Subject: tracked robot platform with two front flippers

Hello,

We run a small machining and sheet-metal shop and sell inspection equipment through dealers to fire brigades, plant inspectors and university labs. They ask for a remote-controlled tracked platform with two front flipper arms, to take instruments where people should not go. Plan for 100 a year. We have no tooling for moulded or cast pieces, and two fitters assemble everything with hand tools. Dealers must be able to change any track the same way.

The platform carries 15 kg. Part of that is our instrument case, 110 x 210 mm and 120 mm tall. With the flippers folded and the case on board, everything must fit a space 750 mm long, 700 mm wide and 200 mm high. Without load it should weigh 25 kg. It needs 30 mm of ground clearance.

On a hard floor it should do 6 km/h. Laden, it must climb stairs at 30 degrees with 180 mm risers. If it rolls over empty, it must put itself back on its tracks. It has to survive a 600 mm drop onto its tracks. It works outdoors in rain, from -30 to 50 °C, for two hours on a charge at a mean draw of 110 W. Our chargers are made for 22.2 V packs.

The operator steers over 802.11n wireless and needs a forward camera, two lamps, a short-range laser scanner and satellite position. He must know the angle of the flippers from the moment he switches on, because he often can't see them. Anyone standing beside the machine must be able to stop its drives with one push.

Please send us a layout, with your view of what still needs testing.

Regards

# The design

**What stairs and a roll-over demand**

My sum of the groups is 18.5 kg (hull, motors, battery, main tracks) + 1.5 (rear wheels) + 3.0 (front wheels) + 5.1 (flippers) = 28.1 kg. That is over the 25 kg asked, so I size the drives for 28 kg empty and 43 kg laden.

- Stairs, laden: 43 × 9.81 × sin 30° = 211 N, or 8.1 N m at each drive wheel of 76.8 mm pitch radius.
- Righting, empty: the flippers must swing the hull about their pivot. 20 kg × 9.81 × 0.26 m = 51 N m, about 55 N m with friction. This is the largest torque in the machine.
- Cold: plastic and belts change length against aluminium over 80 °C.

**Fitting a case, two tracks and flippers under 200 mm**

| Question | Chosen | Alternative | Why it loses |
|---|---|---|---|
| Place of the case | well in the hull | flat deck | the deck is 138 mm up, so a 120 mm case reaches 258 mm |
| Track | bought cleated timing belt | moulded track | needs a mould |
| Flipper axis | on the front wheel's axis | axis of its own | the flipper track needs another drive |
| Flipper motors | one, with a through shaft | one per arm | adds a 1.3 kg motor and a 0.66 kg clutch, and the arms can lose phase |
| Last flipper stage | 10:25 chain | gearhead on the shaft | the head bears 25 N m against 55 |
| Rear wheel's load | own bearings | gearbox shaft | even with the gearbox against the side plate, 510 N × 39.5 mm puts 205 MPa of reversing stress into a 10 mm shaft, before any drop |

Wheels of 38 teeth at 12.7 mm pitch stand 176 mm high over the cleats. A 111-tooth belt sets the axles 463.6 mm apart. The hull is 100 mm high and centred on the axles, which leaves 38 mm below it. The well is 130 × 236 mm with its floor at 41 mm, so the case ends at 161 mm. The buckle of the strap over it ends at 173 mm, still below the top of the tracks.

A 63-tooth flipper belt puts the tip wheel 224 mm from the pivot. With the arm 40° up, the tip's cleats clear a 180 mm riser.

**Track drives that don't hang on their gearboxes**

Each 21:1 gearmotor gives 1.3 N m rated, 9.8 N m peak and 230 rpm. 230 × 0.4826 m = 111 m/min, or 6.7 km/h at 24 V and about 6.2 km/h on the 22.2 V pack. Rated thrust is 2 × 1.3 / 0.0768 = 34 N, which is 8% of the laden weight. Stairs lie above the rated torque, so they are short-time duty watched by thermistors.

A needle bearing 8.5 mm inboard of the belt's middle takes the wheel load, and a ball bearing locates the axle and takes the reaction of the overhang. The whole drive slides 2.5 mm each way. A spring of about 78 N/mm, squeezed 6.5 mm, pushes it back with 510 N. That is 255 N in each belt run, against a peak pull of 9.8 / 0.0768 = 128 N. An O-ring round all the slots seals the sliding flange.

Between the axles, four acetal road wheels a side hang on rubber buffers. In a hard landing they meet the box bottom after 4.2 mm, before the guide collars close their 5 mm gap. The bogie rails then carry only the buffers' force.

**One shaft for both flippers**

The 104:1 head gives 25 N m at most. The chain makes that 62.5 N m, about 59 after losses. At rated load and 24 V the shaft turns at 19 rpm. A friction clutch slips at 62 N m, which is 24.8 N m at the gearbox. That is only 1% under the head's limit, and friction clutches scatter more, so a stronger gearbox is needed. A bearing beyond the pinion supports the motor's shaft against the chain.

The 20 mm shaft is 7075. Its weakest section is the 15.9 mm square with an M8 thread inside. Taken as a round tube of 15.9/8 mm, it sees 84 MPa in torsion at 62 N m. The square ends keep the arms in phase. An absolute encoder reads the shaft itself, so the angle is right at switch-on and after the clutch has slipped.

**Plastic wheels that must stay clamped at -30 °C**

Each front double wheel has four 12 mm acetal discs on an aluminium hub. From 20 to -30 °C they shrink about 0.2 mm more than the steel rods that clamp them (48 × 94e-6 × 50). Disc springs on the four tie rods take that up. Two dowels carry torque from the main wheel to the flipper wheel.

The flipper belts have no spring. An eccentric tip axle sets them, with slack at 20 °C so that they are snug at 50 °C.

**What a shop without moulds can make**

| Pieces | Material | Process and what it asks |
|---|---|---|
| Side plates, bulkheads, ribs, floor, arms | 6061-T6 | laser-cut plate; milling only for seats, pockets and edges; 8 mm where an edge takes M4 |
| Lids, nose, tail, battery box | 5052-H32, 2 mm | laser and bend, inside radius 2 mm |
| Hubs, collars, housings, tip axles | 6061-T6 | turning, then drilling; rear hubs also broached |
| Stubs, flipper shaft | 7075-T6 | turning; shaft also ground and milled |
| Toothed discs, belt sliders | acetal | milling from plate |
| Road wheels | acetal | turning |
| Rear axles, wheel pins, bogie guides | stainless 303 | turning; axles also milled and slotted |
| Window; gaskets | acrylic; foam | laser |

Belts, chain, gearmotors, bearings, seals, case strap, battery and electronic units are bought. The two circuit boards are our own.

**Power, signals and the stop**

The pack holds 22.2 V × 10 Ah = 222 Wh. Current limits of 16, 16 and 9.5 A add up to 41.5 A, for seconds, on a 40 A fuse. The stop button stands on a pod at the tail, proud of the handle. It drops a relay that cuts the drives and lays their supply on a 0.1 ohm resistor, so the motors brake.

Cables pass the well on both sides through split grommets. No cable crosses a turning joint. The satellite receiver sits under a plastic box lid, because aluminium would blind it.

**Order of assembly, and changing a track**

1. Build the side plates with stubs and box frames, then join them with bulkheads, rails and floor.
2. Lower in the flipper motor on its rib, pass the shaft through, and close the chain.
3. Fit the track drives and bogies.
4. Close each front and rear wheel round its belt, because the guide lugs pass no disc.
5. Fit boards, nose, tail, battery, case strap and lids.

A flipper track needs the outer arm, the inner tip screw and one disc off, and comes away with its tip wheel and sliders. A main track needs its spring slackened under the rear lid, the whole flipper and one front disc off, and the rear wheel taken off and opened.

**Check against the brief**

| Target | Verdict |
|---|---|
| 25 kg | missed: 28.1 kg estimated, before brakes and a larger pack; question to the buyer: may it weigh more, or what can it do without? |
| 750 × 700 × 200 mm | met: 640 × 595 × 176 mm |
| 30 mm clearance | met: 38 mm |
| Instrument case | met: 127 × 227 mm clear of screw heads; in a roll-over the well alone would let the case fall out, so a 25 mm strap runs over it to an M5 screw in each well wall; at ten times the weight of 15 kg, 15 × 9.81 × 10 = 1470 N, each end bears about 740 N, half of the strap's 1.5 kN |
| 15 kg load | met at rest: 147 N × 130 mm / 8 on a 236 × 3 mm section is 7 MPa in the floor, which yields at 240; shock to be tested |
| 6 km/h | about 6.2 km/h at 22.2 V, less as the pack runs down, if rolling drag stays below 34 N; to be tested; below 21.6 V it misses 6 km/h, so the motors need a faster winding |
| Stairs, laden | torque 8.1 of 9.8 N m before friction, brakes and larger pack; friction, grip and heating to be tested; step edges lie 180 / sin 30° = 360 mm apart, but the rear axle only 232 mm behind mid-hull, so the tail can drop between them: pitch and tipping to be worked out |
| Righting, empty | 55 of 59 N m; thin: the 4 N m left bear only 4 / (9.81 × 0.46) = 0.9 kg more at the rear axle, so brakes and a larger pack call for a stronger flipper gearbox and a higher clutch setting; to be summed again and tested |
| 600 mm drop | 28 × 9.81 × 0.6 = 165 J, or 39 kN if stopped in the road wheels' 4.2 mm: axles, stubs and boxes to be worked out for the real travel, then to be tested |
| Rain, -30 to 50 °C | to be tested; the closed hull has no fan, so the pack's heat at 50 °C has to be worked out first |
| Two hours at 110 W | 222 / 110 = 2.0 h nominal, no margin, so missed in frost, when the cells give less; needs a larger 22.2 V pack of cells rated for -30 °C, sized by their discharge curve there; whether the 35 mm free between battery box and lid are enough for it is to be checked; to be tested, above all in frost |
| 22.2 V pack | met: 22.2 V fitted |
| Wireless, camera, lamps, scanner, position | all fitted, but the satellite receiver looks up through the main track: reception to be tested, and the receiver moved if it fails |
| Flipper angle at switch-on | met: absolute encoder on the shaft |
| Stop with one push | missed: one push cuts all the drives, but the only button is at the tail, 103 mm above the floor; reaching it on a moving machine is to be tested, and it does not hold on a slope; the front and rear lids each need a further button in series, lower than the tracks so that a roll-over spares it; room for them above the cables is to be checked, and reaching them between running belts to be tested |
| Tracks changed with hand tools | met; the main track is a long job |
| Assembly with hand tools | met: the boards stand on plain spacers, as clinched standoffs would need a hand press; the rear discs are screwed to tapped hubs, as inserts would need a hot iron; sleeves on a threaded rod draw in bearings, bushes and seals, and a hammer drives pins and keys |
| 100 a year without moulds or castings | no moulds or castings: met; 100 a year isn't shown: machine hours and the two fitters' hours to be summed |

There is no holding brake: stopped and laden on 30°, the machine rolls down at an estimated 1 m/s. Each track motor needs a spring-applied brake that closes when the power is cut and holds well over 8.1 / 21 = 0.39 N m at the motor's own shaft; only 24 mm are free between the two motors, so its place has to be worked out. The model that follows has neither these brakes nor the larger pack, the faster winding of the track motors, the stronger flipper gearbox and the further stop buttons yet, and all of them hold up its release.

Some weak spots remain. It can't right itself with its payload. The side boxes are drained, not sealed, so the units in them are potted. In deep frost the flipper belts hang loose, and their teeth lift by an estimated 0.8 mm. That stays open: if they jump under load at -30 °C, the tip axles need springs.

design.py (build123d, millimetres) builds the pieces and their assembly, and ends with product, the parts list, where each made piece names the folder of its shop programs. Its other words: bodies: what moves as one, the first standing still; joins: how the copies of a body hold; joints: a tree, each at 0 in the pose drawn; couples: gears, screws, belts and cables; rolls: how it runs on the floor; cables: drawn only; order: each copy with the way it comes from, and how far; show: about six seconds of the product at work; along: threaded on before the wire is fixed; carries: the load of its use; yearly: how many are made in a year; spec: the ratings, loads, sizes and flows of such a product; drives: what moves each axis; tools: tool points with their payload; tolerances: datums, sizes and fits that matter, by piece. Part 1 of 4:

FILE: design.py
import math
from functools import cache

from build123d import *


RIGHT, LEFT = SIDES = (-1, 1)  # x points forward, y to the left

# Belts and toothed wheels, ISO 5296 profile H
PITCH = 12.7
PITCH_LINE = 0.69  # from a wheel's rim to the cords
WHEEL_TEETH, TIP_TEETH = 38, 16
MAIN_BELT_TEETH, FLIPPER_BELT_TEETH = 111, 63  # 555H and 315H
BELT_WIDTH, BELT_BACK = 57, 3
TOOTH_BASE, TOOTH_TIP, TOOTH_HEIGHT = 6.1, 4.4, 2.3
CLEAT_EVERY, CLEAT_BASE, CLEAT_TIP = 3, 4.5, 3
MAIN_CLEAT_START = 18.5  # first cleat, ahead of the rear axle
LUG_WIDTH, LUG_HEIGHT, LUG_TIP = 10, 6, 3  # guide lugs on the teeth
GROOVE_MOUTH, GROOVE_DEPTH, GROOVE_FLANK, GROOVE_ROOT = 7.2, 3.3, 20, 2.1
TOOTH_ANGLE = 360 / WHEEL_TEETH
# A spring keeps each main belt taut. A flipper belt runs on aluminium centres and is set at 20 C with 0.5 mm of spare length: snug at 50 C, its teeth lift 0.8 mm at most at -30 C
WHEEL_PITCH_R, TIP_PITCH_R = (n * PITCH / math.tau for n in (WHEEL_TEETH, TIP_TEETH))
WHEEL_R, TIP_R = WHEEL_PITCH_R - PITCH_LINE, TIP_PITCH_R - PITCH_LINE


def centre_distance(length, r1, r2):
    """Distance of two wheels inside a loop of that length."""
    distance = length / 3
    for _ in range(30):
        lean = math.asin((r1 - r2) / distance)
        distance = (length - math.pi * (r1 + r2) - 2 * lean * (r1 - r2)) / 2 / math.cos(lean)
    return distance


# Axes
AXLE_Z = 88
WHEELBASE = (MAIN_BELT_TEETH - WHEEL_TEETH) * PITCH / 2
AXLE_X = WHEELBASE / 2
ARM_LENGTH = centre_distance(FLIPPER_BELT_TEETH * PITCH, WHEEL_PITCH_R, TIP_PITCH_R)
ARM_ANGLE = 24
MAIN_Y, FLIPPER_Y = 191.5, 253.5  # middles of the belts

# Hull
HULL_Y, HULL_HEIGHT = 158, 100
NOSE_X, TAIL_X, BEVEL = 294, -261, 11
SHEET, BEND_R = 2, 2
SIDE_T, BULKHEAD_T, FLOOR_T = 6, 8, 3
GASKET_T, GASKET_GAP = 1.5, 1  # foam, free and squeezed
GASKET_SPACER, GASKET_GRIP = (3.2, 4.5), 0.5  # a stop round each screw sets the squeeze; the deck gasket sticks to the frame and grips its stops
SEAM = 0.3  # room for sealant, which closes the fixed seams of the hull but is not drawn
INNER_Y = HULL_Y - SIDE_T
COVER_Y = HULL_Y - SEAM  # the track drives slide past the tail's edges
FRAME_H = HULL_HEIGHT - 2 * FLOOR_T
FLOOR_Z, RIM_Z, DECK_Z = AXLE_Z - FRAME_H / 2, AXLE_Z + FRAME_H / 2, AXLE_Z + HULL_HEIGHT / 2
BEVEL_IN = BEVEL - FLOOR_T + SHEET * math.sqrt(2)  # where the rim meets a cover's inside
DECK_BACK = BEVEL + SHEET / math.sqrt(2) + SEAM  # lids and floor end at the covers
DECK_X = (TAIL_X + DECK_BACK, NOSE_X - DECK_BACK)
FLOOR_Y = 160
WELL_X, WELL_Y = (-3, 127), 118
WELL_MID = sum(WELL_X) / 2
WELL_WALL_Y = WELL_Y + BULKHEAD_T / 2
CASE_W, CASE_H = 210, 120  # the instrument case, across the hull and upward
STRAP_W, STRAP_T, STRAP_BUCKLE = 25, 1.5, (32, 45, 10)  # a strap over the case holds it in a roll-over
STRAP_END, STRAP_SCREW = (28, 52), 40  # heights above the well's floor, where the strap lies on the walls and is screwed to them
BULKHEAD_X = (WELL_X[0] - BULKHEAD_T / 2, WELL_X[1] + BULKHEAD_T / 2)
DRAIN_D, DRAIN_Y = 8, 100
FRAME_SCREW_Z = (47, 76, 115)
DOWEL, DOWEL_SEAT, DOWEL_Z = (4, 12), 7, (56, 85)  # the front bulkhead holds both side plates, and so both stubs, in line
END_SCREW_Z = (60, 116)  # into well walls and ribs
DUCT_Y, DUCT_Z, DUCT_HOLE = 138, 100, 20  # cable ways beside the well
RAIL_W, RAIL_T, RAIL_NOSE = 27, 10, 2.5  # corner rails, from a cover's outside
RAIL_END_SCREWS = (13, 22)
RAIL_FLOOR_SCREW, RAIL_FLOOR_Y = 20, (-110, -45, 45, 110)
BEVEL_SCREW_Y = (-128, 0, 128)
ANGLE_W, ANGLE_H, ANGLE_T = 25, 15, 3  # lid rails
ANGLE_X = (-203.5, 266.5)
ANGLE_SCREW_X, ANGLE_SCREW_Z = (-180, -120, 60, 175, 258), 125.5
LID_SEAM_X = 74
LID_EDGE_SCREWS = ((-198, 140), (-90, 140), (20, 140), (128, 140), (165, 131), (214, 131))
RIB_Y, RIB_T, RIB_SCREW_X = 73, 8, (168, 219)
RIB_END, RIB_NOSE, RIB_FLOOR_X = 220, (6, 33), 212  # a rib ends behind the flipper shaft and lifts out with the motor
RIB_X = WELL_X[1] + BULKHEAD_T
RIB_DUCT_X, RIB_DUCT_Z, RIB_DUCT_D = 181, 123, 16
LID_SCREWS = [(x, s * y) for s in SIDES for x, y in (*LID_EDGE_SCREWS, (WELL_MID, WELL_WALL_Y), *((x, RIB_Y) for x in BULKHEAD_X + RIB_SCREW_X))]
RIB_EDGE_SCREWS = [(RIB_FLOOR_X, -1), *[(x, 1) for x in RIB_SCREW_X]]  # from below and from above
SIDE_FLOOR_X = (-205, -140, -75, 30, 95, 175, 240)
FLOOR_SCREWS = [(x, s * y) for s in SIDES for x, y in (*((x, HULL_Y - SIDE_T / 2) for x in SIDE_FLOOR_X), (WELL_MID, WELL_WALL_Y), *((x, RIB_Y) for x in BULKHEAD_X))]
LID_END_SCREWS = [(x, y) for x in (TAIL_X + RAIL_FLOOR_SCREW, NOSE_X - RAIL_FLOOR_SCREW) for y in RAIL_FLOOR_Y]  # flush and painted like the lids
FLOOR_SCREWS += LID_END_SCREWS
RAIL_SCREWS = [(x, AXLE_Z + up * (FRAME_H - RAIL_T) / 2) for back in RAIL_END_SCREWS for x in (TAIL_X + back, NOSE_X - back) for up in SIDES]
FRAME_SCREWS = [(x, z) for x in BULKHEAD_X for z in FRAME_SCREW_Z] + RAIL_SCREWS

# Nose and tail; places on them are (y, height above the axles)
LAMPS, LAMP_PORT = ((-86, 13), (-86, -17)), 26
CAMERA, CAMERA_PORT = (-40, 10), 28
SCANNER, SCANNER_SLOT = (44, 13), (114, 23)
PANE_SCREWS = [(0, 32), (0, -18)] + [(s * y, up * z) for y, z in ((104, 32), (128, 25)) for s in SIDES for up in SIDES]
PANE_SIZE, PANE_T, SENSOR_PLATE_T = (280, 73), 3, 4
SENSOR_DEPTH = SHEET + GASKET_GAP + PANE_T + SENSOR_PLATE_T
LAMP_D, LAMP_LENGTH, LAMP_EARS = 24, 21, 36
CAMERA_SIZE, CAMERA_LENGTH, CAMERA_EARS = 32, 27, 43
SCANNER_SIZE, SCANNER_HEIGHT, SCANNER_HOLES = 38, 45, 22
SCANNER_BACK, SCANNER_SHELF = 20.5, -18  # behind the sensor plate, and its base
BRACKET_W, BRACKET_LEG, BRACKET_HOLES, BRACKET_DROP = 44, 18, 30, 13
HANDLE_D, HANDLE_Y, HANDLE_REACH, HANDLE_R, HANDLE_UP = 12, 62, 41, 18, 29
HANDLE_THREAD, HANDLE_BAR_UP = 12, 24
HANDLE_BAR, HANDLE_LEG, HANDLE_PLATE_T = (150, 25), (40, 57), 4  # T-shaped plate that takes the handle's moment off the sheet
ANTENNA, ANTENNA_D, ANTENNA_OUT, ANTENNA_LENGTH, SMA_D = (88, 28), 6.4, 9, 52, 6.35
STOP_AT, STOP_POD, STOP_POD_T = (-110, 15), (44, 28, 30), 3  # the stop button stands on a pod (outside, inside, height), proud of the handle
STOP_HOLE, STOP_NOTCH = 16.2, (17.9, 2)  # IEC 60947-5-1
STOP_POD_SCREWS, STOP_DUCT, STOP_DUCT_UP = 25, 10, 7

# Side boxes
BOX_LENGTH, BOX_DEPTH, BOX_T, BOX_Z = 296, 56, 8, 53
BOX_Y = HULL_Y + BOX_DEPTH / 2
BOX_WALL_X = (-144, -42, 144)
BOX_WALL_H = DECK_Z - BOX_Z - 2 * BOX_T
BOX_MID_Z = (DECK_Z + BOX_Z) / 2
BOX_WALL_SCREW_Z, BOX_BOTTOM_SCREW_X = (74, 112), (-110, -24, 50, 115)
BOX_SCREWS = [(x, z) for x in BOX_WALL_X for z in BOX_WALL_SCREW_Z] + [(x, BOX_Z + BOX_T / 2) for x in BOX_BOTTOM_SCREW_X]
RECESS_X, RECESS_Z = (-138, -48), (57, 134)
FACE_END_Z, FACE_MID_Z, FACE_EDGE_X = (78, 118), 96, 49
FACE_SCREWS = [(x, z) for x in BOX_WALL_X[::2] for z in FACE_END_Z] + [(BOX_WALL_X[1], FACE_MID_Z), (FACE_EDGE_X, BOX_Z + BOX_T / 2), (FACE_EDGE_X, DECK_Z - BOX_T / 2)]
SWITCH_AT, SWITCH_HOLE, SWITCH_ANGLE = (-84, 100), 22.3, 47
SWITCH_NOTCH = (24.1, 3.2)  # IEC 60947-5-1, against turning
SOCKET_AT, VENT_AT, SOCKET_HOLE = (-93, 96), (-62, 75), 16.2  # charge socket amid the left recess, breather in the right one
BOX_DUCT_AT, BOX_DUCT_HOLE = (-24.5, 108), 16  # every cable way passes a plug before its split grommet goes in
BOX_UNIT_X = 30  # satellite receiver and inertial unit
RECEIVER_LIFT = 55  # the receiver's patch lies close under the plastic lid
BOX_DRAIN_X = (-33, 135)  # what runs in past the lid leaves at either end
BOX_LID_SLOT = 1.6  # under the screw heads, so that the lid can grow and shrink

# Bogies
ROAD_WHEEL_D, ROAD_WHEEL_X = 35, (-120, -40, 40, 120)
ROAD_SINK = 0.4  # of a road wheel into the belt's teeth
ROAD_WHEEL_Z = AXLE_Z - WHEEL_R + TOOTH_HEIGHT + ROAD_WHEEL_D / 2 - ROAD_SINK
ROAD_WAIST_D, ROAD_BOSS_D, ROAD_PLAY = 20, 14, 0.3
PIN_D, PIN_HEAD_D, PIN_HEAD_T, PIN_TAIL, PIN_PLAY = 8, 15, 2, 3, 0.6
PIN_CENTRE = 3  # 60 degree centre hole in the head
CLIP_GROOVE, CLIP_T = 7, 0.9  # DIN 6799
BOGIE_INSIDE, BOGIE_RAIL_T, BOGIE_RAIL_H, BOGIE_LENGTH = 43, 5, 19, 296
BOGIE_NOSE, BOGIE_NOTCH = (16, 6), (34, 5)
BUFFER_X, BUFFER_APART, BUFFER_D, BUFFER_H = 80, 23, 15, 15
BLOCK_W, BLOCK_T, BLOCK_SCREWS = 30, 10, 18
BLOCK_Z = BOX_Z - BUFFER_H - BLOCK_T / 2
BLOCK_SCREW_Z = BLOCK_Z - 1.5
GUIDE_D, GUIDE_COLLAR_D, GUIDE_SPIGOT_D, GUIDE_PLAY = 6, 10, 8, 0.5  # a pin in each block takes the side load
GUIDE_OFFSET, GUIDE_GAP = 10, 5  # in a drop the road wheels land on the box bottom before a collar meets its block, so the rails bear only the buffers' force

# Wheels: two discs with the guide lugs between them
DISC_T = 12
WHEEL_W = 3 * DISC_T
BOLT_R, BOLT_ANGLES = 28, (60, 120, 240, 300)  # fit only two ways, half a turn apart, so that the teeth line up
WHEEL_HUB_D = 68
WHEEL_DOWEL, WHEEL_DOWEL_AT = (5, 50), (29.5, 0)  # two dowels in the collar carry the torque from one front wheel to the other
REAR_HOLES, REAR_HOLE_D, REAR_HOLE_R = 6, 27, 47
REAR_LIP = 4  # plain rim on the outward face of a rear disc
REAR_SCREW_SINK = (7.5, 5)
TEARS, TEAR_HEAD, TEAR_TAIL = 6, (54, -4, 7), (33, 41, 2.5)  # radius, angle and round of a cut-out's two ends
TEAR_OUTER, TEAR_INNER = (54, 16), (40.5, 8)  # radius and angle of the middles of its flanks
REAR_ANGLE = 90 - (MAIN_CLEAT_START / PITCH + 6) * TOOTH_ANGLE  # a groove meets a tooth of the belt
FRONT_ANGLE = 90 - ((MAIN_CLEAT_START - WHEELBASE) / PITCH + 44) * TOOTH_ANGLE

# Track drives
FLANGE_D, FLANGE_T, FLANGE_SCREWS, FLANGE_THREAD = 76, 14, (24, 51), 9.5  # blind threads, which let no water in
BELT_TRAVEL = 2.5  # of the drive in its slots, each way; it follows the belt by 2.7 mm from -30 to 50 C
RUNNER, RUNNER_PLAY = (32, 8), 0.1  # two greased runners of the motor block reach through the side plate to the flange, so the screws leave the drive free to slide
SLIDE_T, SLIDE_FACE, SLIDE_R = 5.5, (64, 68), 8  # the side plate is milled to thickness under the motor block
GLAND, GLAND_R, GLAND_W, GLAND_DEPTH, O_RING_CORD = (40, 62), 5.5, 2.1, 1.1, 1.5  # the flange slides on an O-ring that runs round all three slots
MOTOR_D, MOTOR_LENGTH, ENCODER_D, ENCODER_LENGTH = 45, 67, 38, 14
TRACK_GEAR = dict(d=42, length=39, pilot=25, circle=35, screw=4, shaft=10, reach=25, key=(3, 16, 1.8), key_at=15)
FLIPPER_GEAR = dict(d=52, length=62, pilot=32, circle=42, screw=5, shaft=12, reach=42, key=(4, 16, 2.5), key_at=17)
MOTOR_BLOCK, MOTOR_BLOCK_NOSE, MOTOR_BLOCK_T, MOTOR_SCREW_SEAT = (50, 64), 26.5, 26, 14
MOTOR_LAND = MOTOR_BLOCK_T - SLIDE_T - RUNNER_PLAY
MOTOR_Y = HULL_Y - MOTOR_BLOCK_T
MOTOR_TURN = 45  # its sockets look up and forward, clear of the tray
REAR_BEARING = (15, 32, 9)  # 6002, which locates the axle
NEEDLE_BEARING, NEEDLE_INSET, NEEDLE_RELIEF = (15, 28, 14), 0.5, 28.5  # NA 4902, which lies under the belt and bears a drop; its outer ring is the narrower one
BEARING_SEAT, BEARING_GAP = 2, 7  # from the side plate to the first bearing, and on to the second
BEARING_SHOULDER = BEARING_SEAT + REAR_BEARING[2]
NEEDLE_SEAT = BEARING_SHOULDER + BEARING_GAP
BEARING_END = NEEDLE_SEAT + NEEDLE_BEARING[2]
REAR_SEAL = (15, 26, 7)
HOUSING_D, HOUSING_LENGTH = 36, 40
PILOT_BORE, PILOT_RELIEF, PILOT_REACH = 20, 27, 6
SOCKET_D, SOCKET_LENGTH, SOCKET_DEPTH, SPACER_D = 19, 23, 21, 19
SOCKET_KEYWAY, SOCKET_UNDERCUT = (15, 6.4), (13.5, 4.5)  # a blind DIN 6885 keyway (length, top) runs out into an undercut (diameter, width), so the socket stays a closed ring
AXLE_END_D, AXLE_KEY, AXLE_KEY_Y = 12, (4, 16, 2.5), 209
SMALL_CIRCLIP = dict(t=1, groove=14.3, lug=3.6, back=2.2, hole=1.7, wide=3.4, gap=3.3)  # DIN 471, 15 mm
REAR_HUB_Y = (179.5, 199, 227)  # spigot's end, seat on the axle, boss's end
REAR_BOSS_D, REAR_SPIGOT_D, REAR_RECESS_D, SET_SCREW_Y = 38, 45, 38, 220
REAR_STEP, REAR_STEP_SEAT = 7, (45.3, 7.5)  # the spigot goes on inside the outer disc, round the end of the recess
JACK_BLOCK, JACK_X, JACK_SCREWS, JACK_LENGTH = (30, 20, 12), -158.5, 20, 30
BELT_SPRING = dict(wire=3.6, outer=19, active_coils=6, free_length=40, fitted_length=33.5)  # ends ground; the jack screw sets its length: 510 N at 20 C, 380 N at -30 C
SPRING_POCKET, SPRING_SEAT_T, SPRING_SPIGOT, SPRING_CUP = (24, 2.5), 2.5, (11.4, 5), (5.2, 2)  # a spigot in the pocket and one on the seat centre the spring

# Flipper pivot
SHAFT_D, SHAFT_PLAY, SHAFT_END_PLAY, SHAFT_SQUARE = 20, 0.08, 0.5, 16
SHAFT_BUSH = (20, 23, 21.5, 30, 1.5)  # bore, outside, length, flange, its thickness
FRONT_BEARING, ARM_BEARING = (30, 42, 7), (70, 90, 10)  # 6806 in the front hub, 6814 in the inner arm
SLEEVE_LENGTH, FRONT_SEAL = 20, (20, 30, 7)
STUB_SPIGOT_D, STUB_BORE, STUB_SHOULDER_D, END_PLAY = 36, 21, 34, 0.2
STUB_FLANGE_D, STUB_FLANGE_T, STUB_SCREWS = 70, 7, (27, 51)
INNER_BUSH_Y = INNER_Y + FRONT_SEAL[2] + 1
FRONT_STACK_Y = (MAIN_Y - WHEEL_W / 2, FLIPPER_Y + WHEEL_W / 2)  # discs, spacers and collar go on from outside, each belt between its two discs
WHEEL_COLLAR_Y = (MAIN_Y + WHEEL_W / 2, FLIPPER_Y - WHEEL_W / 2)
FRONT_SEAT_D, FRONT_HUB_BORE, FRONT_FLANGE_T, WHEEL_COLLAR_D = 47, 38, 7, 74
FRONT_HUB_Y, FRONT_HUB_END = FRONT_STACK_Y[0] - FRONT_FLANGE_T, FRONT_STACK_Y[1] - 1  # the tube ends short of the rods' washers
TIE_ROD, TIE_ROD_END = 112, 279
DISC_SPRING, DISC_SPRING_STACK = (5.2, 10, 0.5), 3.35  # three pairs on each rod, 3.75 free: 480 N at 20 C, 200 N at -30 C
ARM_BEARING_Y, COLLAR_DRAW = 231, 0.2  # the tie rods clamp the inner ring between the collar's shoulder and its cap
SHIM = (30, 35, 1)
SHIM_Y = FRONT_HUB_END + END_PLAY
LARGE_CIRCLIP = dict(t=1.5, groove=28.6, lug=5, back=3.5, hole=2, wide=4, gap=4.2)  # DIN 471, 30 mm
CHAIN_PITCH, CHAIN_LINKS, CHAIN_Y = 9.525, 32, 98  # ISO 606 06B-1
ROLLER_D, ROLLER_W, LINK_H, CHAIN_W, SPROCKET_T = 6.35, 5.72, 8.26, 12.5, 5.3
PINION = dict(teeth=10, bore=12, hub=20, length=20, key=4, key_top=7.8, screw=4)
SPROCKET = dict(teeth=25, bore=20, hub=40, length=35, key=6, key_top=12.8, screw=5)
CLUTCH_D, CLUTCH_FLANGE, CLUTCH_PACK = 58, 10, (8, 5, 9)  # a slip clutch holds the large sprocket: flange behind it; pressure ring, disc springs and nut before it
SHAFT_KEY, SHAFT_KEY_Y = (6, 20, 3.5), 95.5
PINION_R, SPROCKET_R = (CHAIN_PITCH / 2 / math.sin(math.pi / w["teeth"]) for w in (PINION, SPROCKET))
CHAIN_CENTRES, CHAIN_TRAVEL = 65.04, 1.2
FLIPPER_MOTOR_X = AXLE_X - CHAIN_CENTRES
CHAIN_JACK_X, CHAIN_JACK_LENGTH = 200.5, 20  # a screw props the gearbox against the chain's pull
PINION_BEARING = (12, 28, 8)  # 6001, which carries the end of the motor's shaft
CARRIAGE, CARRIAGE_NOTCH = (44, 84), (-4, 22)  # motor plate, posts and pinion plate slide on the rib; a spanner reaches their three screws from above
MOTOR_PLATE_T, PINION_PLATE_T, PINION_PLATE_BORE = 6, 10, 24
PINION_POST, PINION_POSTS = (5.3, 10, 25), ((-12, 35), (-12, -35), (12, -35))
MAGNET_RING, MAGNET_RING_Y, MAGNET_RING_SCREW = (36, 10), -89, 4  # an absolute encoder reads the shaft itself, behind the clutch
READER, READER_GAP, READER_THREAD = (19, 30, 14), 0.5, 10

# Flipper arms; places on them are along and across the arm
OUTER_ARM_Y, OUTER_ARM_T = 281, 12
INNER_ARM_Y, INNER_ARM_T = 233, 10
ARM_INSIDE = OUTER_ARM_Y - INNER_ARM_Y
STUB_END_Y = OUTER_ARM_Y - SHAFT_BUSH[4] - SHAFT_END_PLAY
ARM_HEEL_R, ARM_TIP_R, ARM_SHOULDER, ARM_EDGE = 33, 24, (62, 59), 0.8
INNER_HEEL_R, ARM_LIP = 53, (86, 1.5)  # the bearing's outer ring lies in an H7 seat, with 0.5 mm of float to a lip on one side and to a retainer on the other
RETAINER_T, RETAINER_RECESS, RETAINER_SCREW_R = 4, (90.4, 2.5), 49
KIDNEY_R, KIDNEY_CORNER, KIDNEY_TOP, KIDNEY_ROUNDS = (39, 75), 24, 36, (2.5, 20)
WINDOW_BASE, WINDOW_CROWN, WINDOW_POINT, WINDOW_ROUND = (88, 30), 103, (204, 5), 2.5
ARM_POSTS, POST_D = ((92, 37), (172, 20)), 10
ARM_SCREWS = [(x, s * y) for x, y in ARM_POSTS for s in SIDES]
SLIDER_FACE, SLIDER_BACK, SLIDER_END, SLIDER_PLAY = 16, 7.5, 13, 0.5  # a slider on each pair of posts backs the belt's run; sizes from the posts
SLIDER_RAMP, SLIDER_GROOVE, SLIDER_HOLLOW = (10, 3), (14, 7.5), (64, 20)  # the guide lugs pass in the groove
SLIDER_HOLES = (10.1, 10.6)  # the wider one lets the acetal grow and shrink
SQUARE_DEPTH, SQUARE_ROUND, SQUARE_DRAW = 8, 2.2, 0.4  # the pivot screw draws the outer arm onto the shoulder of the shaft's square
TIP_BEARING = (20, 32, 7)  # 6804, sealed and stainless
TIP_WAIST_D, TIP_BORE, TIP_COLLAR_D = 45, 28, 23.5
TIP_SEAT, TIP_DRAW, TIP_WASHER = 7.1, 0.3, (30, 1.7)  # the inner screw draws washer, rings and sleeve against the collar
TIP_THROW, TIP_SPIGOT_D, TIP_RECESS = 2.5, 12.5, 2  # the tip axle is an eccentric, which sets the belt
TIP_DISC, TOMMY_HOLE, TOMMY_HOLES = (42, 8), (4, 6), 6  # a tommy bar turns it by this disc, which the outer screw then clamps to the arm
BELT_ANGLE = ARM_ANGLE + math.degrees(math.asin(TIP_THROW / ARM_LENGTH))  # the eccentric stands at mid-travel

# Electrics; a unit is (length, width, height, distance of its two screws)
EAR_T, EAR_W = 3, 9
BATTERY, BATTERY_X, BATTERY_PAD = (65, 156, 54), -50, (3, 2)  # the pad is free and squeezed
BATTERY_FOOT, BATTERY_LIP, BATTERY_PLAY, BATTERY_SCREWS = 20, 16, 0.5, (44, 186)
BATTERY_PLUG, BATTERY_PLUG_AT = (18, 21, 10), (-52, 62)
DRIVER, DRIVER_HOLES = (65, 76, 18), (30, 68)
TRACK_DRIVER_AT, FLIPPER_DRIVER_AT = (-161, 0), (-165, -80)
FUSE, FUSE_AT = (36, 20, 20, 46), (-96, -111)
RELAY, RELAY_AT = (28, 28, 28, 38), (-38, -122)
BUS, BUS_AT = (74, 18, 20, 84), (-106, 10)
RESISTOR, RESISTOR_AT = (50, 16, 16, 60), (-100, -139)
ROUTER, ROUTER_AT = (60, 42, 22, 70), (-54, 125)
RECEIVER = (40, 40, 13, 50)
INERTIAL = (40, 28, 12, 50)
MODULE, MODULE_AT = (30, 22, 16, 40), (-147, 13)
TRAY_X, TRAY_SIZE, TRAY_T, TRAY_POSTS, TRAY_NOTCH = -161.5, (80, 252), 3, (71, 243), (28, 52)
POST_HEIGHT, BOARD_LIFT, BOARD_T, BOARD_EDGE = 50, 5, 1.6, 4.5
TRAY_Z = FLOOR_Z + POST_HEIGHT
BOARD_Z = TRAY_Z + TRAY_T + BOARD_LIFT
CONTROLLER, CONTROLLER_Y = (76, 84), 72
CONVERTER, CONVERTER_Y = (76, 74), -72
CONTROLLER_PLUGS = {"right encoder": (-19, -35), "left encoder": (-1, -35), "link": (18, -35), "network": (31, -22), "track driver": (31, -6.5),
                    "flipper driver": (31, 7.5), "inertial": (31, 21), "receiver": (19, 35), "flipper encoder": (2, 35), "flipper angle": (-33, -9)}
CONVERTER_PLUGS = {"supply": (30, -19), "coil": (31, -5), "lamps": (31, 7), "stop": (31, 19), "link": (-17, 30), "module": (0, 30), "camera": (10.5, 30), "router": (21, 30)}

# ISO metric screws
THREAD_PITCH = {3: 0.5, 4: 0.7, 5: 0.8, 6: 1, 8: 1.25}
TAP_DRILL = {3: 2.5, 4: 3.3, 5: 4.2, 6: 5, 8: 6.8}
CLEAR = {3: 3.4, 4: 4.5, 5: 5.5, 6: 6.6, 8: 8.5}
SUNK_HEAD = 2.24  # of the diameter, ISO 10642
BOARD_SPACER = (3.2, 6)
LEAD_IN, SLIP = 0.5, 0.04  # chamfer and clearance of parts that are pushed together
FLAT_PLAY = 0.1  # between milled flats that carry torque
PRESS = 0.02  # interference of bearing rings, pins and keys

ON_BASE = (Align.CENTER, Align.CENTER, Align.MIN)
HANGING = (Align.CENTER, Align.CENTER, Align.MAX)


def polar(radius, angle):
    return radius * math.cos(math.radians(angle)), radius * math.sin(math.radians(angle))


def corners(width, height):
    return [(i * width / 2, j * height / 2) for i in SIDES for j in SIDES]


def mouth(point, outward):
    """The place of a hole or screw whose mouth or head looks along outward."""
    return Plane(point, z_dir=outward).location


BOLTS = [polar(BOLT_R, a) for a in BOLT_ANGLES]


class Tapped(BasePartObject):
    """A blind thread, with the tap drill's hole and point below it."""

    def __init__(self, d, depth):
        core, bottom = TAP_DRILL[d] / 2, depth + 3 * THREAD_PITCH[d]
        half = [(0, 0), (d / 2, 0), (d / 2, -depth), (core, -depth), (core, -bottom), (0, -bottom - 0.6 * core)]
        super().__init__(Solid.revolve(Face(Wire.make_polygon([(r, 0, z) for r, z in half])), 360, Axis.Z), mode=Mode.SUBTRACT)


def sunk_hole(d):
    CounterSinkHole(CLEAR[d] / 2, SUNK_HEAD * d / 2, counter_sink_angle=90, depth=20)


def half_section(*steps):
    """Sketch of a turned piece, from corners (diameter, z) or (diameter, z, chamfer)."""
    with BuildSketch(Plane.XZ) as section:
        with BuildLine():
            Polyline(*[(step[0] / 2, step[1]) for step in steps], close=True)
        make_face()
        for d, z, size in (step for step in steps if len(step) == 3):
            chamfer(section.vertices().sort_by_distance((d / 2, z))[0], size)
    return section.sketch


# ---------------------------------------------------------------- hull

def gland(grow):
    """Sketch of what a line round the O-ring's groove encloses, that far out from its inner wall."""
    with BuildSketch() as inside:
        RectangleRounded(GLAND[0] + 2 * grow, GLAND[1] + 2 * grow, GLAND_R + grow)
    return inside.sketch


def runners(travel=0, play=0):
    """Sketch of the motor block's runners, or of their slots."""
    with BuildSketch() as pair, Locations(*[(0, s * FLANGE_SCREWS[1] / 2) for s in SIDES]):
        SlotOverall(RUNNER[0] + 2 * travel + play, RUNNER[1] + play)
    return pair.sketch


def slide_face():
    with BuildSketch() as face, Locations((-AXLE_X - SLIDE_R / 2, 0)):  # it runs out at the tail
        RectangleRounded(SLIDE_FACE[0] + SLIDE_R, SLIDE_FACE[1], SLIDE_R)
    return face.sketch


DOWELS = [(BULKHEAD_X[1], z) for z in DOWEL_Z]


def side_plate(side, fittings):
    """Its outside looks along +z on the right, and along -z on the left."""
    rear, front, top = TAIL_X + SHEET + SEAM, NOSE_X - SHEET - SEAM, FRAME_H / 2
    at = lambda *places: Locations(*[(x, z - AXLE_Z) for x, z in places])
    groove, slots, slide = [Pos(-AXLE_X, 0) * gland(grow) for grow in (GLAND_W, 0)], runners(BELT_TRAVEL, RUNNER_PLAY), slide_face()
    with BuildPart() as plate:
        with BuildSketch() as outline:
            with Locations(((rear + front) / 2, 0)):
                Rectangle(front - rear, FRAME_H)
            chamfer(outline.vertices(), BEVEL_IN - SHEET)
            with Locations((-AXLE_X, 0)):  # the track drive slides here, to tension the belt
                SlotCenterToCenter(2 * BELT_TRAVEL, REAR_BEARING[1] + 0.6, mode=Mode.SUBTRACT)
                add(slots, mode=Mode.SUBTRACT)
            for place, d in (*fittings, (BOX_DUCT_AT, BOX_DUCT_HOLE), ((AXLE_X, AXLE_Z), STUB_SPIGOT_D)):
                with at(place):
                    Circle(d / 2, mode=Mode.SUBTRACT)
            if side == RIGHT:
                with at(SWITCH_AT):
                    Rectangle(SWITCH_NOTCH[0] - SWITCH_HOLE / 2, SWITCH_NOTCH[1], align=(Align.MIN, Align.CENTER), mode=Mode.SUBTRACT)
        extrude(amount=SIDE_T / 2, both=True)
        with BuildSketch(Plane.XY.offset(-side * SIDE_T / 2)):
            add(groove[0])
            add(groove[1], mode=Mode.SUBTRACT)
        extrude(amount=side * GLAND_DEPTH, mode=Mode.SUBTRACT)
        with BuildSketch(Plane.XY.offset(side * SIDE_T / 2)):
            add(slide)
        extrude(amount=side * (SLIDE_T - SIDE_T), mode=Mode.SUBTRACT)
        with Locations((AXLE_X, 0)), Locations(*corners(*STUB_SCREWS)):
            Hole(CLEAR[5] / 2)
        with at(*FRAME_SCREWS, *BOX_SCREWS, *[(JACK_X, AXLE_Z + s * JACK_SCREWS / 2) for s in SIDES]):
            Hole(CLEAR[4] / 2)
        with at(*[(x, ANGLE_SCREW_Z) for x in ANGLE_SCREW_X]):
            Hole(CLEAR[3] / 2)
        with at(*DOWELS):
            Hole((DOWEL[0] + PRESS) / 2)
        with Locations(*[mouth((x, -top, 0), (0, -1, 0)) for x in SIDE_FLOOR_X]):
            Tapped(3, 8)
    return plate.part


def make_right_side_plate():
    return side_plate(RIGHT, [(SWITCH_AT, SWITCH_HOLE), (VENT_AT, SOCKET_HOLE)])


def make_left_side_plate():
    return side_plate(LEFT, [(SOCKET_AT, SOCKET_HOLE)])


def bulkhead(rib_holes):
    top = FRAME_H / 2
    with BuildPart() as plate:
        with BuildSketch():
            Rectangle(2 * INNER_Y, FRAME_H)
            with Locations((-INNER_Y, top), (INNER_Y, top)):  # the lid rails pass here
                Rectangle(2 * (ANGLE_W + SEAM), 2 * (ANGLE_H + SEAM), mode=Mode.SUBTRACT)
            with Locations(*[(s * DUCT_Y, DUCT_Z - AXLE_Z) for s in SIDES]):
                Circle(DUCT_HOLE / 2, mode=Mode.SUBTRACT)
        extrude(amount=BULKHEAD_T / 2, both=True)
        for y, d in ((WELL_WALL_Y, 3), (RIB_Y, 4))[:1 + rib_holes]:
            with Locations(*[(s * y, z - AXLE_Z) for s in SIDES for z in END_SCREW_Z]):
                Hole(CLEAR[d] / 2)
        with Locations(*[mouth((s * INNER_Y, z - AXLE_Z, 0), (s, 0, 0)) for s in SIDES for z in FRAME_SCREW_Z]):
            Tapped(4, 11)
        with Locations(*[mouth((s * RIB_Y, up * top, 0), (0, up, 0)) for s in SIDES for up in SIDES]):
            Tapped(3, 8)
    return plate.part


def make_rear_bulkhead():
    return bulkhead(rib_holes=False)


def make_front_bulkhead():
    with BuildPart() as plate:
        add(bulkhead(rib_holes=True))
        with Locations(*[mouth((s * INNER_Y, z - AXLE_Z, 0), (s, 0, 0)) for s in SIDES for z in DOWEL_Z]):
            Hole((DOWEL[0] - PRESS) / 2, depth=DOWEL_SEAT + 1)
    return plate.part


def make_well_wall():
    length = WELL_X[1] - WELL_X[0]
    with BuildPart() as wall:
        Box(length, FRAME_H, BULKHEAD_T)
        with Locations((0, FLOOR_Z + STRAP_SCREW - AXLE_Z)):
            Hole(5 / 2)
        with Locations(*[mouth((s * length / 2, z - AXLE_Z, 0), (s, 0, 0)) for s in SIDES for z in END_SCREW_Z]):
            Tapped(3, 9)
        with Locations(*[mouth((0, up * FRAME_H / 2, 0), (0, up, 0)) for up in SIDES]):
            Tapped(3, 8)
    return wall.part


RAIL_SECTION = [(-RAIL_W, 0), (-RAIL_W, -RAIL_T), (-RAIL_NOSE, -RAIL_T), (-RAIL_NOSE, RAIL_NOSE - BEVEL_IN), (-BEVEL_IN, 0)]
RAIL_BEVEL_SCREW = (-BEVEL / 2 - SHEET / math.sqrt(2), FLOOR_T - BEVEL / 2 - SHEET / math.sqrt(2))


def make_corner_rail():
    with BuildPart() as rail:
        with BuildSketch(Plane.YZ):
            Polygon(*RAIL_SECTION, align=None)
        extrude(amount=INNER_Y, both=True)
        with Locations(*[mouth((s * INNER_Y, -back, -RAIL_T / 2), (s, 0, 0)) for s in SIDES for back in RAIL_END_SCREWS]):
            Tapped(4, 11)
        with Locations(*[(y, -RAIL_FLOOR_SCREW) for y in RAIL_FLOOR_Y]):
            Hole(3 / 2)
        with Locations(*[mouth((y, *RAIL_BEVEL_SCREW), (0, 1, 1)) for y in BEVEL_SCREW_Y]):
            Hole(3 / 2, depth=2 * RAIL_T)
    return rail.part


def lid_rail(side):
    with BuildPart() as rail:
        with BuildSketch(Plane.YZ.offset(ANGLE_X[0])):
            Rectangle(ANGLE_W, ANGLE_T, align=(Align.MIN, Align.MAX))
            Rectangle(ANGLE_T, ANGLE_H, align=(Align.MIN, Align.MAX))
        extrude(amount=ANGLE_X[1] - ANGLE_X[0])
        with Locations(*[(x, INNER_Y - y) for x, y in LID_EDGE_SCREWS]):
            Hole(3 / 2)
        with Locations(*[mouth((x, 0, ANGLE_SCREW_Z - RIM_Z), (0, -1, 0)) for x in ANGLE_SCREW_X]):
            Hole(3 / 2)
        if side == LEFT:
            mirror(about=Plane.XZ, mode=Mode.REPLACE)
    return rail.part


def make_right_lid_rail():
    return lid_rail(RIGHT)


def make_left_lid_rail():
    return lid_rail(LEFT)


def make_front_rib():
    """Origin on the flipper shaft; the flipper gearbox slides in its slot, to tension the chain."""
    rear, front = RIB_X - AXLE_X, RIB_END - AXLE_X
    with BuildPart() as rib:
        with BuildSketch():
            with Locations(((rear + front) / 2, 0)):
                Rectangle(front - rear, FRAME_H)
            with Locations((front, FRAME_H / 2)):
                Rectangle(*RIB_NOSE, align=(Align.MIN, Align.MAX))
            with Locations((-CHAIN_CENTRES, 0)):
                SlotCenterToCenter(2 * CHAIN_TRAVEL, FLIPPER_GEAR["d"] + 0.6, mode=Mode.SUBTRACT)
            with Locations((RIB_DUCT_X - AXLE_X, RIB_DUCT_Z - AXLE_Z)):
                Circle(RIB_DUCT_D / 2, mode=Mode.SUBTRACT)
        extrude(amount=RIB_T / 2, both=True)
        with Locations(*[(CHAIN_JACK_X - AXLE_X, s * JACK_SCREWS / 2) for s in SIDES]):
            Hole(CLEAR[4] / 2)
        with Locations((-CHAIN_CENTRES, 0)), Locations(*PINION_POSTS):
            Hole(5 / 2)
        with Locations(*[mouth((rear, z - AXLE_Z, 0), (-1, 0, 0)) for z in END_SCREW_Z]):
            Tapped(4, 9)
        with Locations(*[mouth((x - AXLE_X, up * FRAME_H / 2, 0), (0, up, 0)) for x, up in RIB_EDGE_SCREWS]):
            Tapped(3, 8)
    return rib.part


def carriage_outline(bore):
    """Sketch of both plates of the flipper motor's carriage, about the motor's axis."""
    with BuildSketch() as outline:
        Rectangle(*CARRIAGE)
        with Locations(CARRIAGE_NOTCH):  # the cables pass here
            Rectangle(*CARRIAGE, align=(Align.MIN, Align.MIN), mode=Mode.SUBTRACT)
        fillet(outline.vertices(), 4)
        Circle(bore / 2, mode=Mode.SUBTRACT)
        with Locations(*PINION_POSTS):
            SlotCenterToCenter(2 * CHAIN_TRAVEL, CLEAR[5], mode=Mode.SUBTRACT)
    return outline.sketch


def make_motor_plate():
    """The gearbox is screwed to its top, which lies on the rib."""
    with BuildPart() as plate:
        extrude(carriage_outline(FLIPPER_GEAR["pilot"]), MOTOR_PLATE_T)
        with Locations(*gear_screws(FLIPPER_GEAR)):
            Hole(CLEAR[5] / 2)
    return plate.part


def make_pinion_plate():
    """Its top looks toward the chain."""
    with BuildPart() as plate:
        extrude(carriage_outline(PINION_PLATE_BORE), PINION_PLATE_T)
        with Locations((0, 0, PINION_PLATE_T)):
            Cylinder((PINION_BEARING[1] - PRESS) / 2, PINION_BEARING[2], align=HANGING, mode=Mode.SUBTRACT)
    return plate.part


def around(centre, offsets):
    return [(centre[0] + x, centre[1] + y) for x, y in offsets]


def ears(unit, across=False):
    return [(0, s * unit[3] / 2) if across else (s * unit[3] / 2, 0) for s in SIDES]


UNIT_SCREWS = [*around(TRACK_DRIVER_AT, corners(*DRIVER_HOLES)), *around(FLIPPER_DRIVER_AT, corners(*DRIVER_HOLES)), *around(FUSE_AT, ears(FUSE)),
               *around(RELAY_AT, ears(RELAY)), *around(BUS_AT, ears(BUS, across=True)), *around(ROUTER_AT, ears(ROUTER)), *around(RESISTOR_AT, ears(RESISTOR))]
BATTERY_BOX_SCREWS = around((BATTERY_X, 0), corners(*BATTERY_SCREWS))
TRAY_SCREWS = around((TRAY_X, 0), corners(*TRAY_POSTS))
RIB_FLOOR_SCREWS = [(RIB_FLOOR_X, s * RIB_Y) for s in SIDES]


def make_floor():
    with BuildPart() as floor:
        with BuildSketch():
            with Locations((sum(DECK_X) / 2, 0)):
                RectangleRounded(DECK_X[1] - DECK_X[0], 2 * FLOOR_Y, 2)
            with Locations(*[(WELL_MID, s * DRAIN_Y) for s in SIDES]):
                Circle(DRAIN_D / 2, mode=Mode.SUBTRACT)
        extrude(amount=FLOOR_T)
        with Locations(*[mouth((x, y, 0), (0, 0, -1)) for x, y in FLOOR_SCREWS + RIB_FLOOR_SCREWS + TRAY_SCREWS]):
            sunk_hole(3)
        with Locations(*UNIT_SCREWS, *BATTERY_BOX_SCREWS):
            Hole(3 / 2)
    return floor.part


def deck(rear, front, hole_d):
    """Sketch of the deck between two stations, with the well and the screw holes."""
    with BuildSketch() as sheet:
        with Locations(((rear + front) / 2, 0)):
            RectangleRounded(front - rear, 2 * HULL_Y, 1)
        with Locations((WELL_MID, 0)):
            RectangleRounded(WELL_X[1] - WELL_X[0], 2 * WELL_Y, 1, mode=Mode.SUBTRACT)
        with Locations(*between(rear, front, LID_SCREWS + LID_END_SCREWS)):
            Circle(hole_d / 2, mode=Mode.SUBTRACT)
    return sheet.sketch


def between(rear, front, spots):
    return [(x, y) for x, y in spots if rear < x < front]


REAR_LID, FRONT_LID = (DECK_X[0], LID_SEAM_X - SEAM / 2), (LID_SEAM_X + SEAM / 2, DECK_X[1])


def deck_lid(rear, front):
    with BuildPart() as lid:
        extrude(deck(rear, front, CLEAR[3]), SHEET)
        with Locations((0, 0, SHEET)), Locations(*between(rear, front, LID_END_SCREWS)):
            sunk_hole(3)
    return lid.part


def make_rear_lid():
    return deck_lid(*REAR_LID)


def make_front_lid():
    return deck_lid(*FRONT_LID)


def make_deck_gasket():
    opening, finger = INNER_Y - ANGLE_W, RIB_END + RIB_NOSE[0] - RIB_X
    with BuildSketch() as bays:
        for rear, front in ((TAIL_X + RAIL_W, WELL_X[0] - BULKHEAD_T), (RIB_X, NOSE_X - RAIL_W)):
            with Locations(((rear + front) / 2, 0)):
                Rectangle(front - rear, 2 * opening)
        with Locations(*[(RIB_X, s * RIB_Y) for s in SIDES]):
            Rectangle(finger, RIB_T + 2, align=(Align.MIN, Align.CENTER), mode=Mode.SUBTRACT)
        fillet(bays.vertices(), 4)
    with BuildPart() as gasket:
        extrude(deck(*DECK_X, GASKET_SPACER[1] - GASKET_GRIP), GASKET_T)
        extrude(bays.sketch, GASKET_T, mode=Mode.SUBTRACT)
    return gasket.part


BEVEL_SCREWS = [mouth((y, up * (HULL_HEIGHT - BEVEL) / 2, -BEVEL / 2), (0, up, 1)) for up in SIDES for y in BEVEL_SCREW_Y]


def cover_blank():
    """Nose and tail share this bent sheet; its outside lies on z = 0."""
    edge, flat, slant = HULL_HEIGHT / 2, HULL_HEIGHT / 2 - BEVEL, SHEET / math.sqrt(2)
    inner_flat = flat - SHEET * math.tan(math.radians(22.5))
    with BuildPart() as cover:
        with BuildSketch(Plane.YZ) as section:
            Polygon((edge, -BEVEL), (flat, 0), (-flat, 0), (-edge, -BEVEL), (slant - edge, -BEVEL - slant), (-inner_flat, -SHEET),
                    (inner_flat, -SHEET), (edge - slant, -BEVEL - slant), align=None)
            fillet([v for v in section.vertices() if abs(v.Y + SHEET) < 1e-6], BEND_R)
            fillet([v for v in section.vertices() if abs(v.Y) < 1e-6], BEND_R + SHEET)
        extrude(amount=COVER_Y, both=True)
        with Locations(*BEVEL_SCREWS):
            Hole(CLEAR[3] / 2, depth=2 * SHEET)
    return cover.part


def nose_ports():
    with BuildSketch() as ports:
        with Locations(*LAMPS):
            Circle(LAMP_PORT / 2)
        with Locations(CAMERA):
            Circle(CAMERA_PORT / 2)
        with Locations(SCANNER):
            SlotOverall(*SCANNER_SLOT)
    return ports.sketch


def make_nose_cover():
    with BuildPart() as cover:
        add(cover_blank())
        extrude(nose_ports(), -SHEET, mode=Mode.SUBTRACT)
        with Locations(*PANE_SCREWS):
            Hole(CLEAR[3] / 2)
    return cover.part


STOP_SPOT = (-STOP_AT[0], STOP_AT[1])  # as seen from behind
STOP_DUCT_SPOT, STOP_SCREWS = (STOP_SPOT[0], STOP_SPOT[1] + STOP_DUCT_UP), around(STOP_SPOT, corners(STOP_POD_SCREWS, STOP_POD_SCREWS))


def make_tail_cover():
    with BuildPart() as cover:
        add(cover_blank())
        with Locations(*[(s * HANDLE_Y, HANDLE_UP) for s in SIDES]):
            Hole(CLEAR[5] / 2)
        with Locations((-ANTENNA[0], ANTENNA[1])):
            Hole(6.5 / 2)
        with Locations(STOP_DUCT_SPOT):
            Hole(STOP_DUCT / 2)
        with Locations(*STOP_SCREWS):
            Hole(CLEAR[3] / 2)
    return cover.part


def make_stop_pod():
    """A cup, whose rim lies on the tail at z = 0."""
    outside, inside, height = STOP_POD
    ceiling = height - STOP_POD_T
    with BuildPart() as pod:
        revolve(half_section((inside, 0), (outside, 0), (outside, height, 1), (STOP_HOLE, height), (STOP_HOLE, ceiling), (inside, ceiling)), Axis.Z)
        with Locations((0, 0, height)):
            Box(STOP_NOTCH[0] - STOP_HOLE / 2, STOP_NOTCH[1], STOP_POD_T, align=(Align.MIN, Align.CENTER, Align.MAX), mode=Mode.SUBTRACT)
        with Locations(*[mouth((x, y, 0), (0, 0, -1)) for x, y in corners(STOP_POD_SCREWS, STOP_POD_SCREWS)]):
            Tapped(3, 8)
    return pod.part

def pane_outline(hole_d):
    with BuildSketch() as outline:
        RectangleRounded(*PANE_SIZE, 4)
        with Locations(*PANE_SCREWS):
            Circle(hole_d / 2, mode=Mode.SUBTRACT)
    return outline.sketch


def make_nose_window():
    with BuildPart() as pane:
        extrude(pane_outline(GASKET_SPACER[1] + 0.7), PANE_T)  # wide holes let the acrylic grow
    return pane.part


def make_window_gasket():
    with BuildPart() as gasket:
        extrude(pane_outline(GASKET_SPACER[1]), GASKET_T)
        extrude(nose_ports(), GASKET_T, mode=Mode.SUBTRACT)
    return gasket.part


SENSOR_SCREWS = [place for lamp in LAMPS for place in around(lamp, [(s * LAMP_EARS / 2, 0) for s in SIDES])] + around(CAMERA, [(0, s * CAMERA_EARS / 2) for s in SIDES])
BRACKET_SCREWS = [(SCANNER[0] + s * BRACKET_HOLES / 2, SCANNER_SHELF - BRACKET_DROP) for s in SIDES]


def make_sensor_plate():
    with BuildPart() as plate:
        extrude(pane_outline(3), SENSOR_PLATE_T)
        extrude(nose_ports(), SENSOR_PLATE_T, mode=Mode.SUBTRACT)
        with Locations(*SENSOR_SCREWS, *BRACKET_SCREWS):
            Hole(3 / 2)
    return plate.part


SCANNER_SCREWS = [(-SCANNER_BACK + s * SCANNER_HOLES / 2, s * SCANNER_HOLES / 2) for s in SIDES]
SHELF_LENGTH = SCANNER_BACK + SCANNER_SIZE / 2


def make_scanner_bracket():
    """The shelf's top lies on z = 0, the front of the leg on x = 0."""
    with BuildPart() as bracket:
        with BuildSketch(Plane.XZ) as section:
            Polygon((0, 0), (-SHELF_LENGTH, 0), (-SHELF_LENGTH, -SHEET), (-SHEET, -SHEET), (-SHEET, -BRACKET_LEG), (0, -BRACKET_LEG), align=None)
            fillet(section.vertices().sort_by_distance((-SHEET, -SHEET))[0], BEND_R)
            fillet(section.vertices().sort_by_distance((0, 0))[0], BEND_R + SHEET)
        extrude(amount=BRACKET_W / 2, both=True)
        with Locations(*SCANNER_SCREWS, *[mouth((0, s * BRACKET_HOLES / 2, -BRACKET_DROP), (1, 0, 0)) for s in SIDES]):
            Hole(CLEAR[3] / 2, depth=2 * SHEET)
    return bracket.part


def make_handle_plate():
    with BuildPart() as plate:
        with BuildSketch() as outline:
            with Locations((0, HANDLE_BAR_UP)):
                Rectangle(*HANDLE_BAR)
                Rectangle(*HANDLE_LEG, align=(Align.CENTER, Align.MAX))
            fillet(outline.vertices(), 5)
            with Locations(*[(s * HANDLE_Y, HANDLE_UP) for s in SIDES]):
                Circle(CLEAR[5] / 2, mode=Mode.SUBTRACT)
        extrude(amount=HANDLE_PLATE_T)
    return plate.part


def make_handle():
    with BuildPart() as handle:
        with BuildLine():
            FilletPolyline((-HANDLE_Y, 0, 0), (-HANDLE_Y, 0, HANDLE_REACH), (HANDLE_Y, 0, HANDLE_REACH), (HANDLE_Y, 0, 0), radius=HANDLE_R)
        with BuildSketch(), Locations((-HANDLE_Y, 0)):
            Circle(HANDLE_D / 2)
        sweep()
        with Locations(*[mouth((s * HANDLE_Y, 0, 0), (0, 0, -1)) for s in SIDES]):
            Tapped(5, HANDLE_THREAD)
    return handle.part


# ---------------------------------------------------------------- side boxes and bogies; y points away from the hull

BUFFERS = [(i * BUFFER_X, MAIN_Y + j * BUFFER_APART / 2) for i in SIDES for j in SIDES]
GUIDES = [(s * (BUFFER_X + GUIDE_OFFSET), MAIN_Y) for s in SIDES]


def make_box_bottom():
    with BuildPart() as plate:
        Box(BOX_LENGTH, BOX_DEPTH, BOX_T)
        with Locations(*[(x, y - BOX_Y) for x, y in BUFFERS]):
            Hole(4 / 2)
        with Locations(*[(x, y - BOX_Y) for x, y in GUIDES]):
            Hole(GUIDE_SPIGOT_D / 2)
        with Locations(*[(x, MAIN_Y - BOX_Y) for x in BOX_DRAIN_X]):
            Hole(DRAIN_D / 2)
        with Locations(*around((BOX_UNIT_X, 0), ears(RECEIVER))):
            Hole(3 / 2)
        with Locations(*[mouth((x, -BOX_DEPTH / 2, 0), (0, -1, 0)) for x in BOX_BOTTOM_SCREW_X]):
            Tapped(4, 11)
        with Locations(mouth((FACE_EDGE_X, BOX_DEPTH / 2, 0), (0, 1, 0))):
            Tapped(3, 8)
    return plate.part


def make_box_lid():
    with BuildPart() as lid:
        with BuildSketch():
            Rectangle(BOX_LENGTH, BOX_DEPTH)
            with Locations(*[(x, 0) for x in BOX_WALL_X]):
                SlotCenterToCenter(BOX_LID_SLOT, CLEAR[3], mode=Mode.SUBTRACT)
        extrude(amount=BOX_T / 2, both=True)
        with Locations(mouth((FACE_EDGE_X, BOX_DEPTH / 2, 0), (0, 1, 0))):
            Tapped(3, 8)
    return lid.part


def make_box_wall():
    """x points away from the hull, y up."""
    with BuildPart() as wall:
        Box(BOX_DEPTH, BOX_WALL_H, BOX_T)
        with Locations(*[mouth((-BOX_DEPTH / 2, z - BOX_MID_Z, 0), (-1, 0, 0)) for z in BOX_WALL_SCREW_Z]):
            Tapped(4, 11)
        with Locations(*[mouth((BOX_DEPTH / 2, z - BOX_MID_Z, 0), (1, 0, 0)) for z in (*FACE_END_Z, FACE_MID_Z)]):
            Tapped(3, 8)
        with Locations(mouth((0, BOX_WALL_H / 2, 0), (0, 1, 0))):
            Tapped(3, 9)
    return wall.part


def make_box_face():
    with BuildPart() as face:
        with BuildSketch():
            RectangleRounded(BOX_LENGTH, DECK_Z - BOX_Z, 1)
            with Locations((sum(RECESS_X) / 2, sum(RECESS_Z) / 2 - BOX_MID_Z)):
                RectangleRounded(RECESS_X[1] - RECESS_X[0], RECESS_Z[1] - RECESS_Z[0], 1, mode=Mode.SUBTRACT)
            with Locations(*[(x, z - BOX_MID_Z) for x, z in FACE_SCREWS]):
                Circle(CLEAR[3] / 2, mode=Mode.SUBTRACT)
        extrude(amount=SHEET / 2, both=True)
    return face.part


BOGIE_SCREWS = [(i * BUFFER_X + j * BLOCK_SCREWS / 2, BLOCK_SCREW_Z) for i in SIDES for j in SIDES]


def make_bogie_rail():
    end, top, (nose, drop) = BOGIE_LENGTH / 2, BOGIE_RAIL_H / 2, BOGIE_NOSE
    with BuildPart() as rail:
        with BuildSketch() as outline:
            Polygon(*[(s * x, s * y) for s in SIDES for x, y in ((end - nose, -top), (end, drop - top), (end, top - drop), (end - nose, top))], align=None)
            with Locations(*[(s * BUFFER_X, top) for s in SIDES]):
                Rectangle(BOGIE_NOTCH[0], 2 * BOGIE_NOTCH[1], mode=Mode.SUBTRACT)
            fillet(outline.vertices(), 2)
        extrude(amount=BOGIE_RAIL_T / 2, both=True)
        with Locations(*[(x, 0) for x in ROAD_WHEEL_X]):
            Hole((PIN_D + 0.1) / 2)
        with Locations(*[(x, z - ROAD_WHEEL_Z) for x, z in BOGIE_SCREWS]):
            Hole(CLEAR[3] / 2)
    return rail.part


def make_bogie_block():
    with BuildPart() as block:
        Box(BLOCK_W, BOGIE_INSIDE, BLOCK_T)
        with Locations(*[(0, s * BUFFER_APART / 2) for s in SIDES]):
            Hole(CLEAR[4] / 2)
        with Locations((GUIDE_OFFSET, 0)):
            Hole((GUIDE_D + GUIDE_PLAY) / 2)
        with Locations(*[mouth((x, y, BLOCK_SCREW_Z - BLOCK_Z), (0, y, 0)) for x, y in corners(BLOCK_SCREWS, BOGIE_INSIDE)]):
            Tapped(3, 8)
    return block.part


def make_bogie_guide():
    """Its collar lies against the box at z = 0, and the pin points along +z."""
    spigot, stop, end = GUIDE_SPIGOT_D + 1.5 * PRESS, BUFFER_H - GUIDE_GAP, BUFFER_H + BLOCK_T
    with BuildPart() as guide:
        revolve(half_section((0, -BOX_T), (spigot, -BOX_T, LEAD_IN), (spigot, 0), (GUIDE_COLLAR_D, 0), (GUIDE_COLLAR_D, stop), (GUIDE_D, stop), (GUIDE_D, end, LEAD_IN), (0, end)), Axis.Z)
    return guide.part


def make_road_wheel():
    end, rim, gap = BOGIE_INSIDE / 2 - ROAD_PLAY, WHEEL_W / 2, DISC_T / 2
    half = [(ROAD_WAIST_D, gap), (ROAD_WHEEL_D, gap), (ROAD_WHEEL_D, rim, 1), (ROAD_BOSS_D, rim), (ROAD_BOSS_D, end, LEAD_IN), (PIN_D + 0.1, end)]
    with BuildPart() as wheel:
        revolve(half_section(*half, *[(d, -z, *edge) for d, z, *edge in half[::-1]]), Axis.Z)
    return wheel.part


PIN_GRIP = BOGIE_INSIDE + 2 * BOGIE_RAIL_T + PIN_PLAY


def make_road_wheel_pin():
    d, groove = PIN_D - SLIP, PIN_GRIP + CLIP_T + 0.05
    with BuildPart() as pin:
        revolve(half_section((0, PIN_HEAD_T), (PIN_HEAD_D, PIN_HEAD_T, LEAD_IN), (PIN_HEAD_D, 0), (d, 0), (d, -PIN_GRIP), (CLIP_GROOVE, -PIN_GRIP),
                             (CLIP_GROOVE, -groove), (d, -groove), (d, -PIN_GRIP - PIN_TAIL, LEAD_IN), (0, -PIN_GRIP - PIN_TAIL)), Axis.Z)
        with Locations((0, 0, PIN_HEAD_T)):
            Cone(0, PIN_CENTRE / 2, PIN_CENTRE * math.cos(math.radians(30)), align=HANGING, mode=Mode.SUBTRACT)
    return pin.part


# ---------------------------------------------------------------- wheels

@cache
def toothed(radius, teeth):
    """Sketch of a wheel for the H belt, with a groove on its x axis."""
    flare = math.tan(math.radians(GROOVE_FLANK))
    root, lip = GROOVE_MOUTH / 2 - GROOVE_DEPTH * flare, GROOVE_MOUTH / 2 + flare
    with BuildSketch(mode=Mode.PRIVATE) as groove:
        Polygon((-GROOVE_DEPTH, -root), (1, -lip), (1, lip), (-GROOVE_DEPTH, root), align=None)
        fillet(groove.vertices().group_by(Axis.X)[0], GROOVE_ROOT)
    with BuildSketch() as wheel:
        Circle(radius)
        add([place * groove.sketch for place in PolarLocations(radius, teeth)], mode=Mode.SUBTRACT)
    return wheel.sketch


def rear_disc(bore):
    """The plain rim looks along +z."""
    with BuildPart() as disc:
        extrude(toothed(WHEEL_R, WHEEL_TEETH), DISC_T - REAR_LIP)
        Cylinder(WHEEL_R - GROOVE_DEPTH - 0.3, DISC_T, align=ON_BASE)
        Hole(bore / 2)
        with PolarLocations(REAR_HOLE_R, REAR_HOLES, 180 / REAR_HOLES):
            Hole(REAR_HOLE_D / 2)
    return disc.part


def make_rear_outer_disc():
    with BuildPart() as disc:
        add(rear_disc(REAR_BOSS_D + 0.1))
        Cylinder(REAR_STEP_SEAT[0] / 2, REAR_STEP_SEAT[1], align=ON_BASE, mode=Mode.SUBTRACT)
        with Locations((0, 0, DISC_T)), Locations(*BOLTS):
            CounterBoreHole(CLEAR[4] / 2, REAR_SCREW_SINK[0] / 2, REAR_SCREW_SINK[1])
    return disc.part


def make_rear_inner_disc():
    with BuildPart() as disc:
        add(rear_disc(REAR_SPIGOT_D + 0.1))
        with Locations((0, 0, DISC_T)), Locations(*BOLTS):
            CounterBoreHole(CLEAR[4] / 2, REAR_SCREW_SINK[0] / 2, REAR_SCREW_SINK[1])
    return disc.part
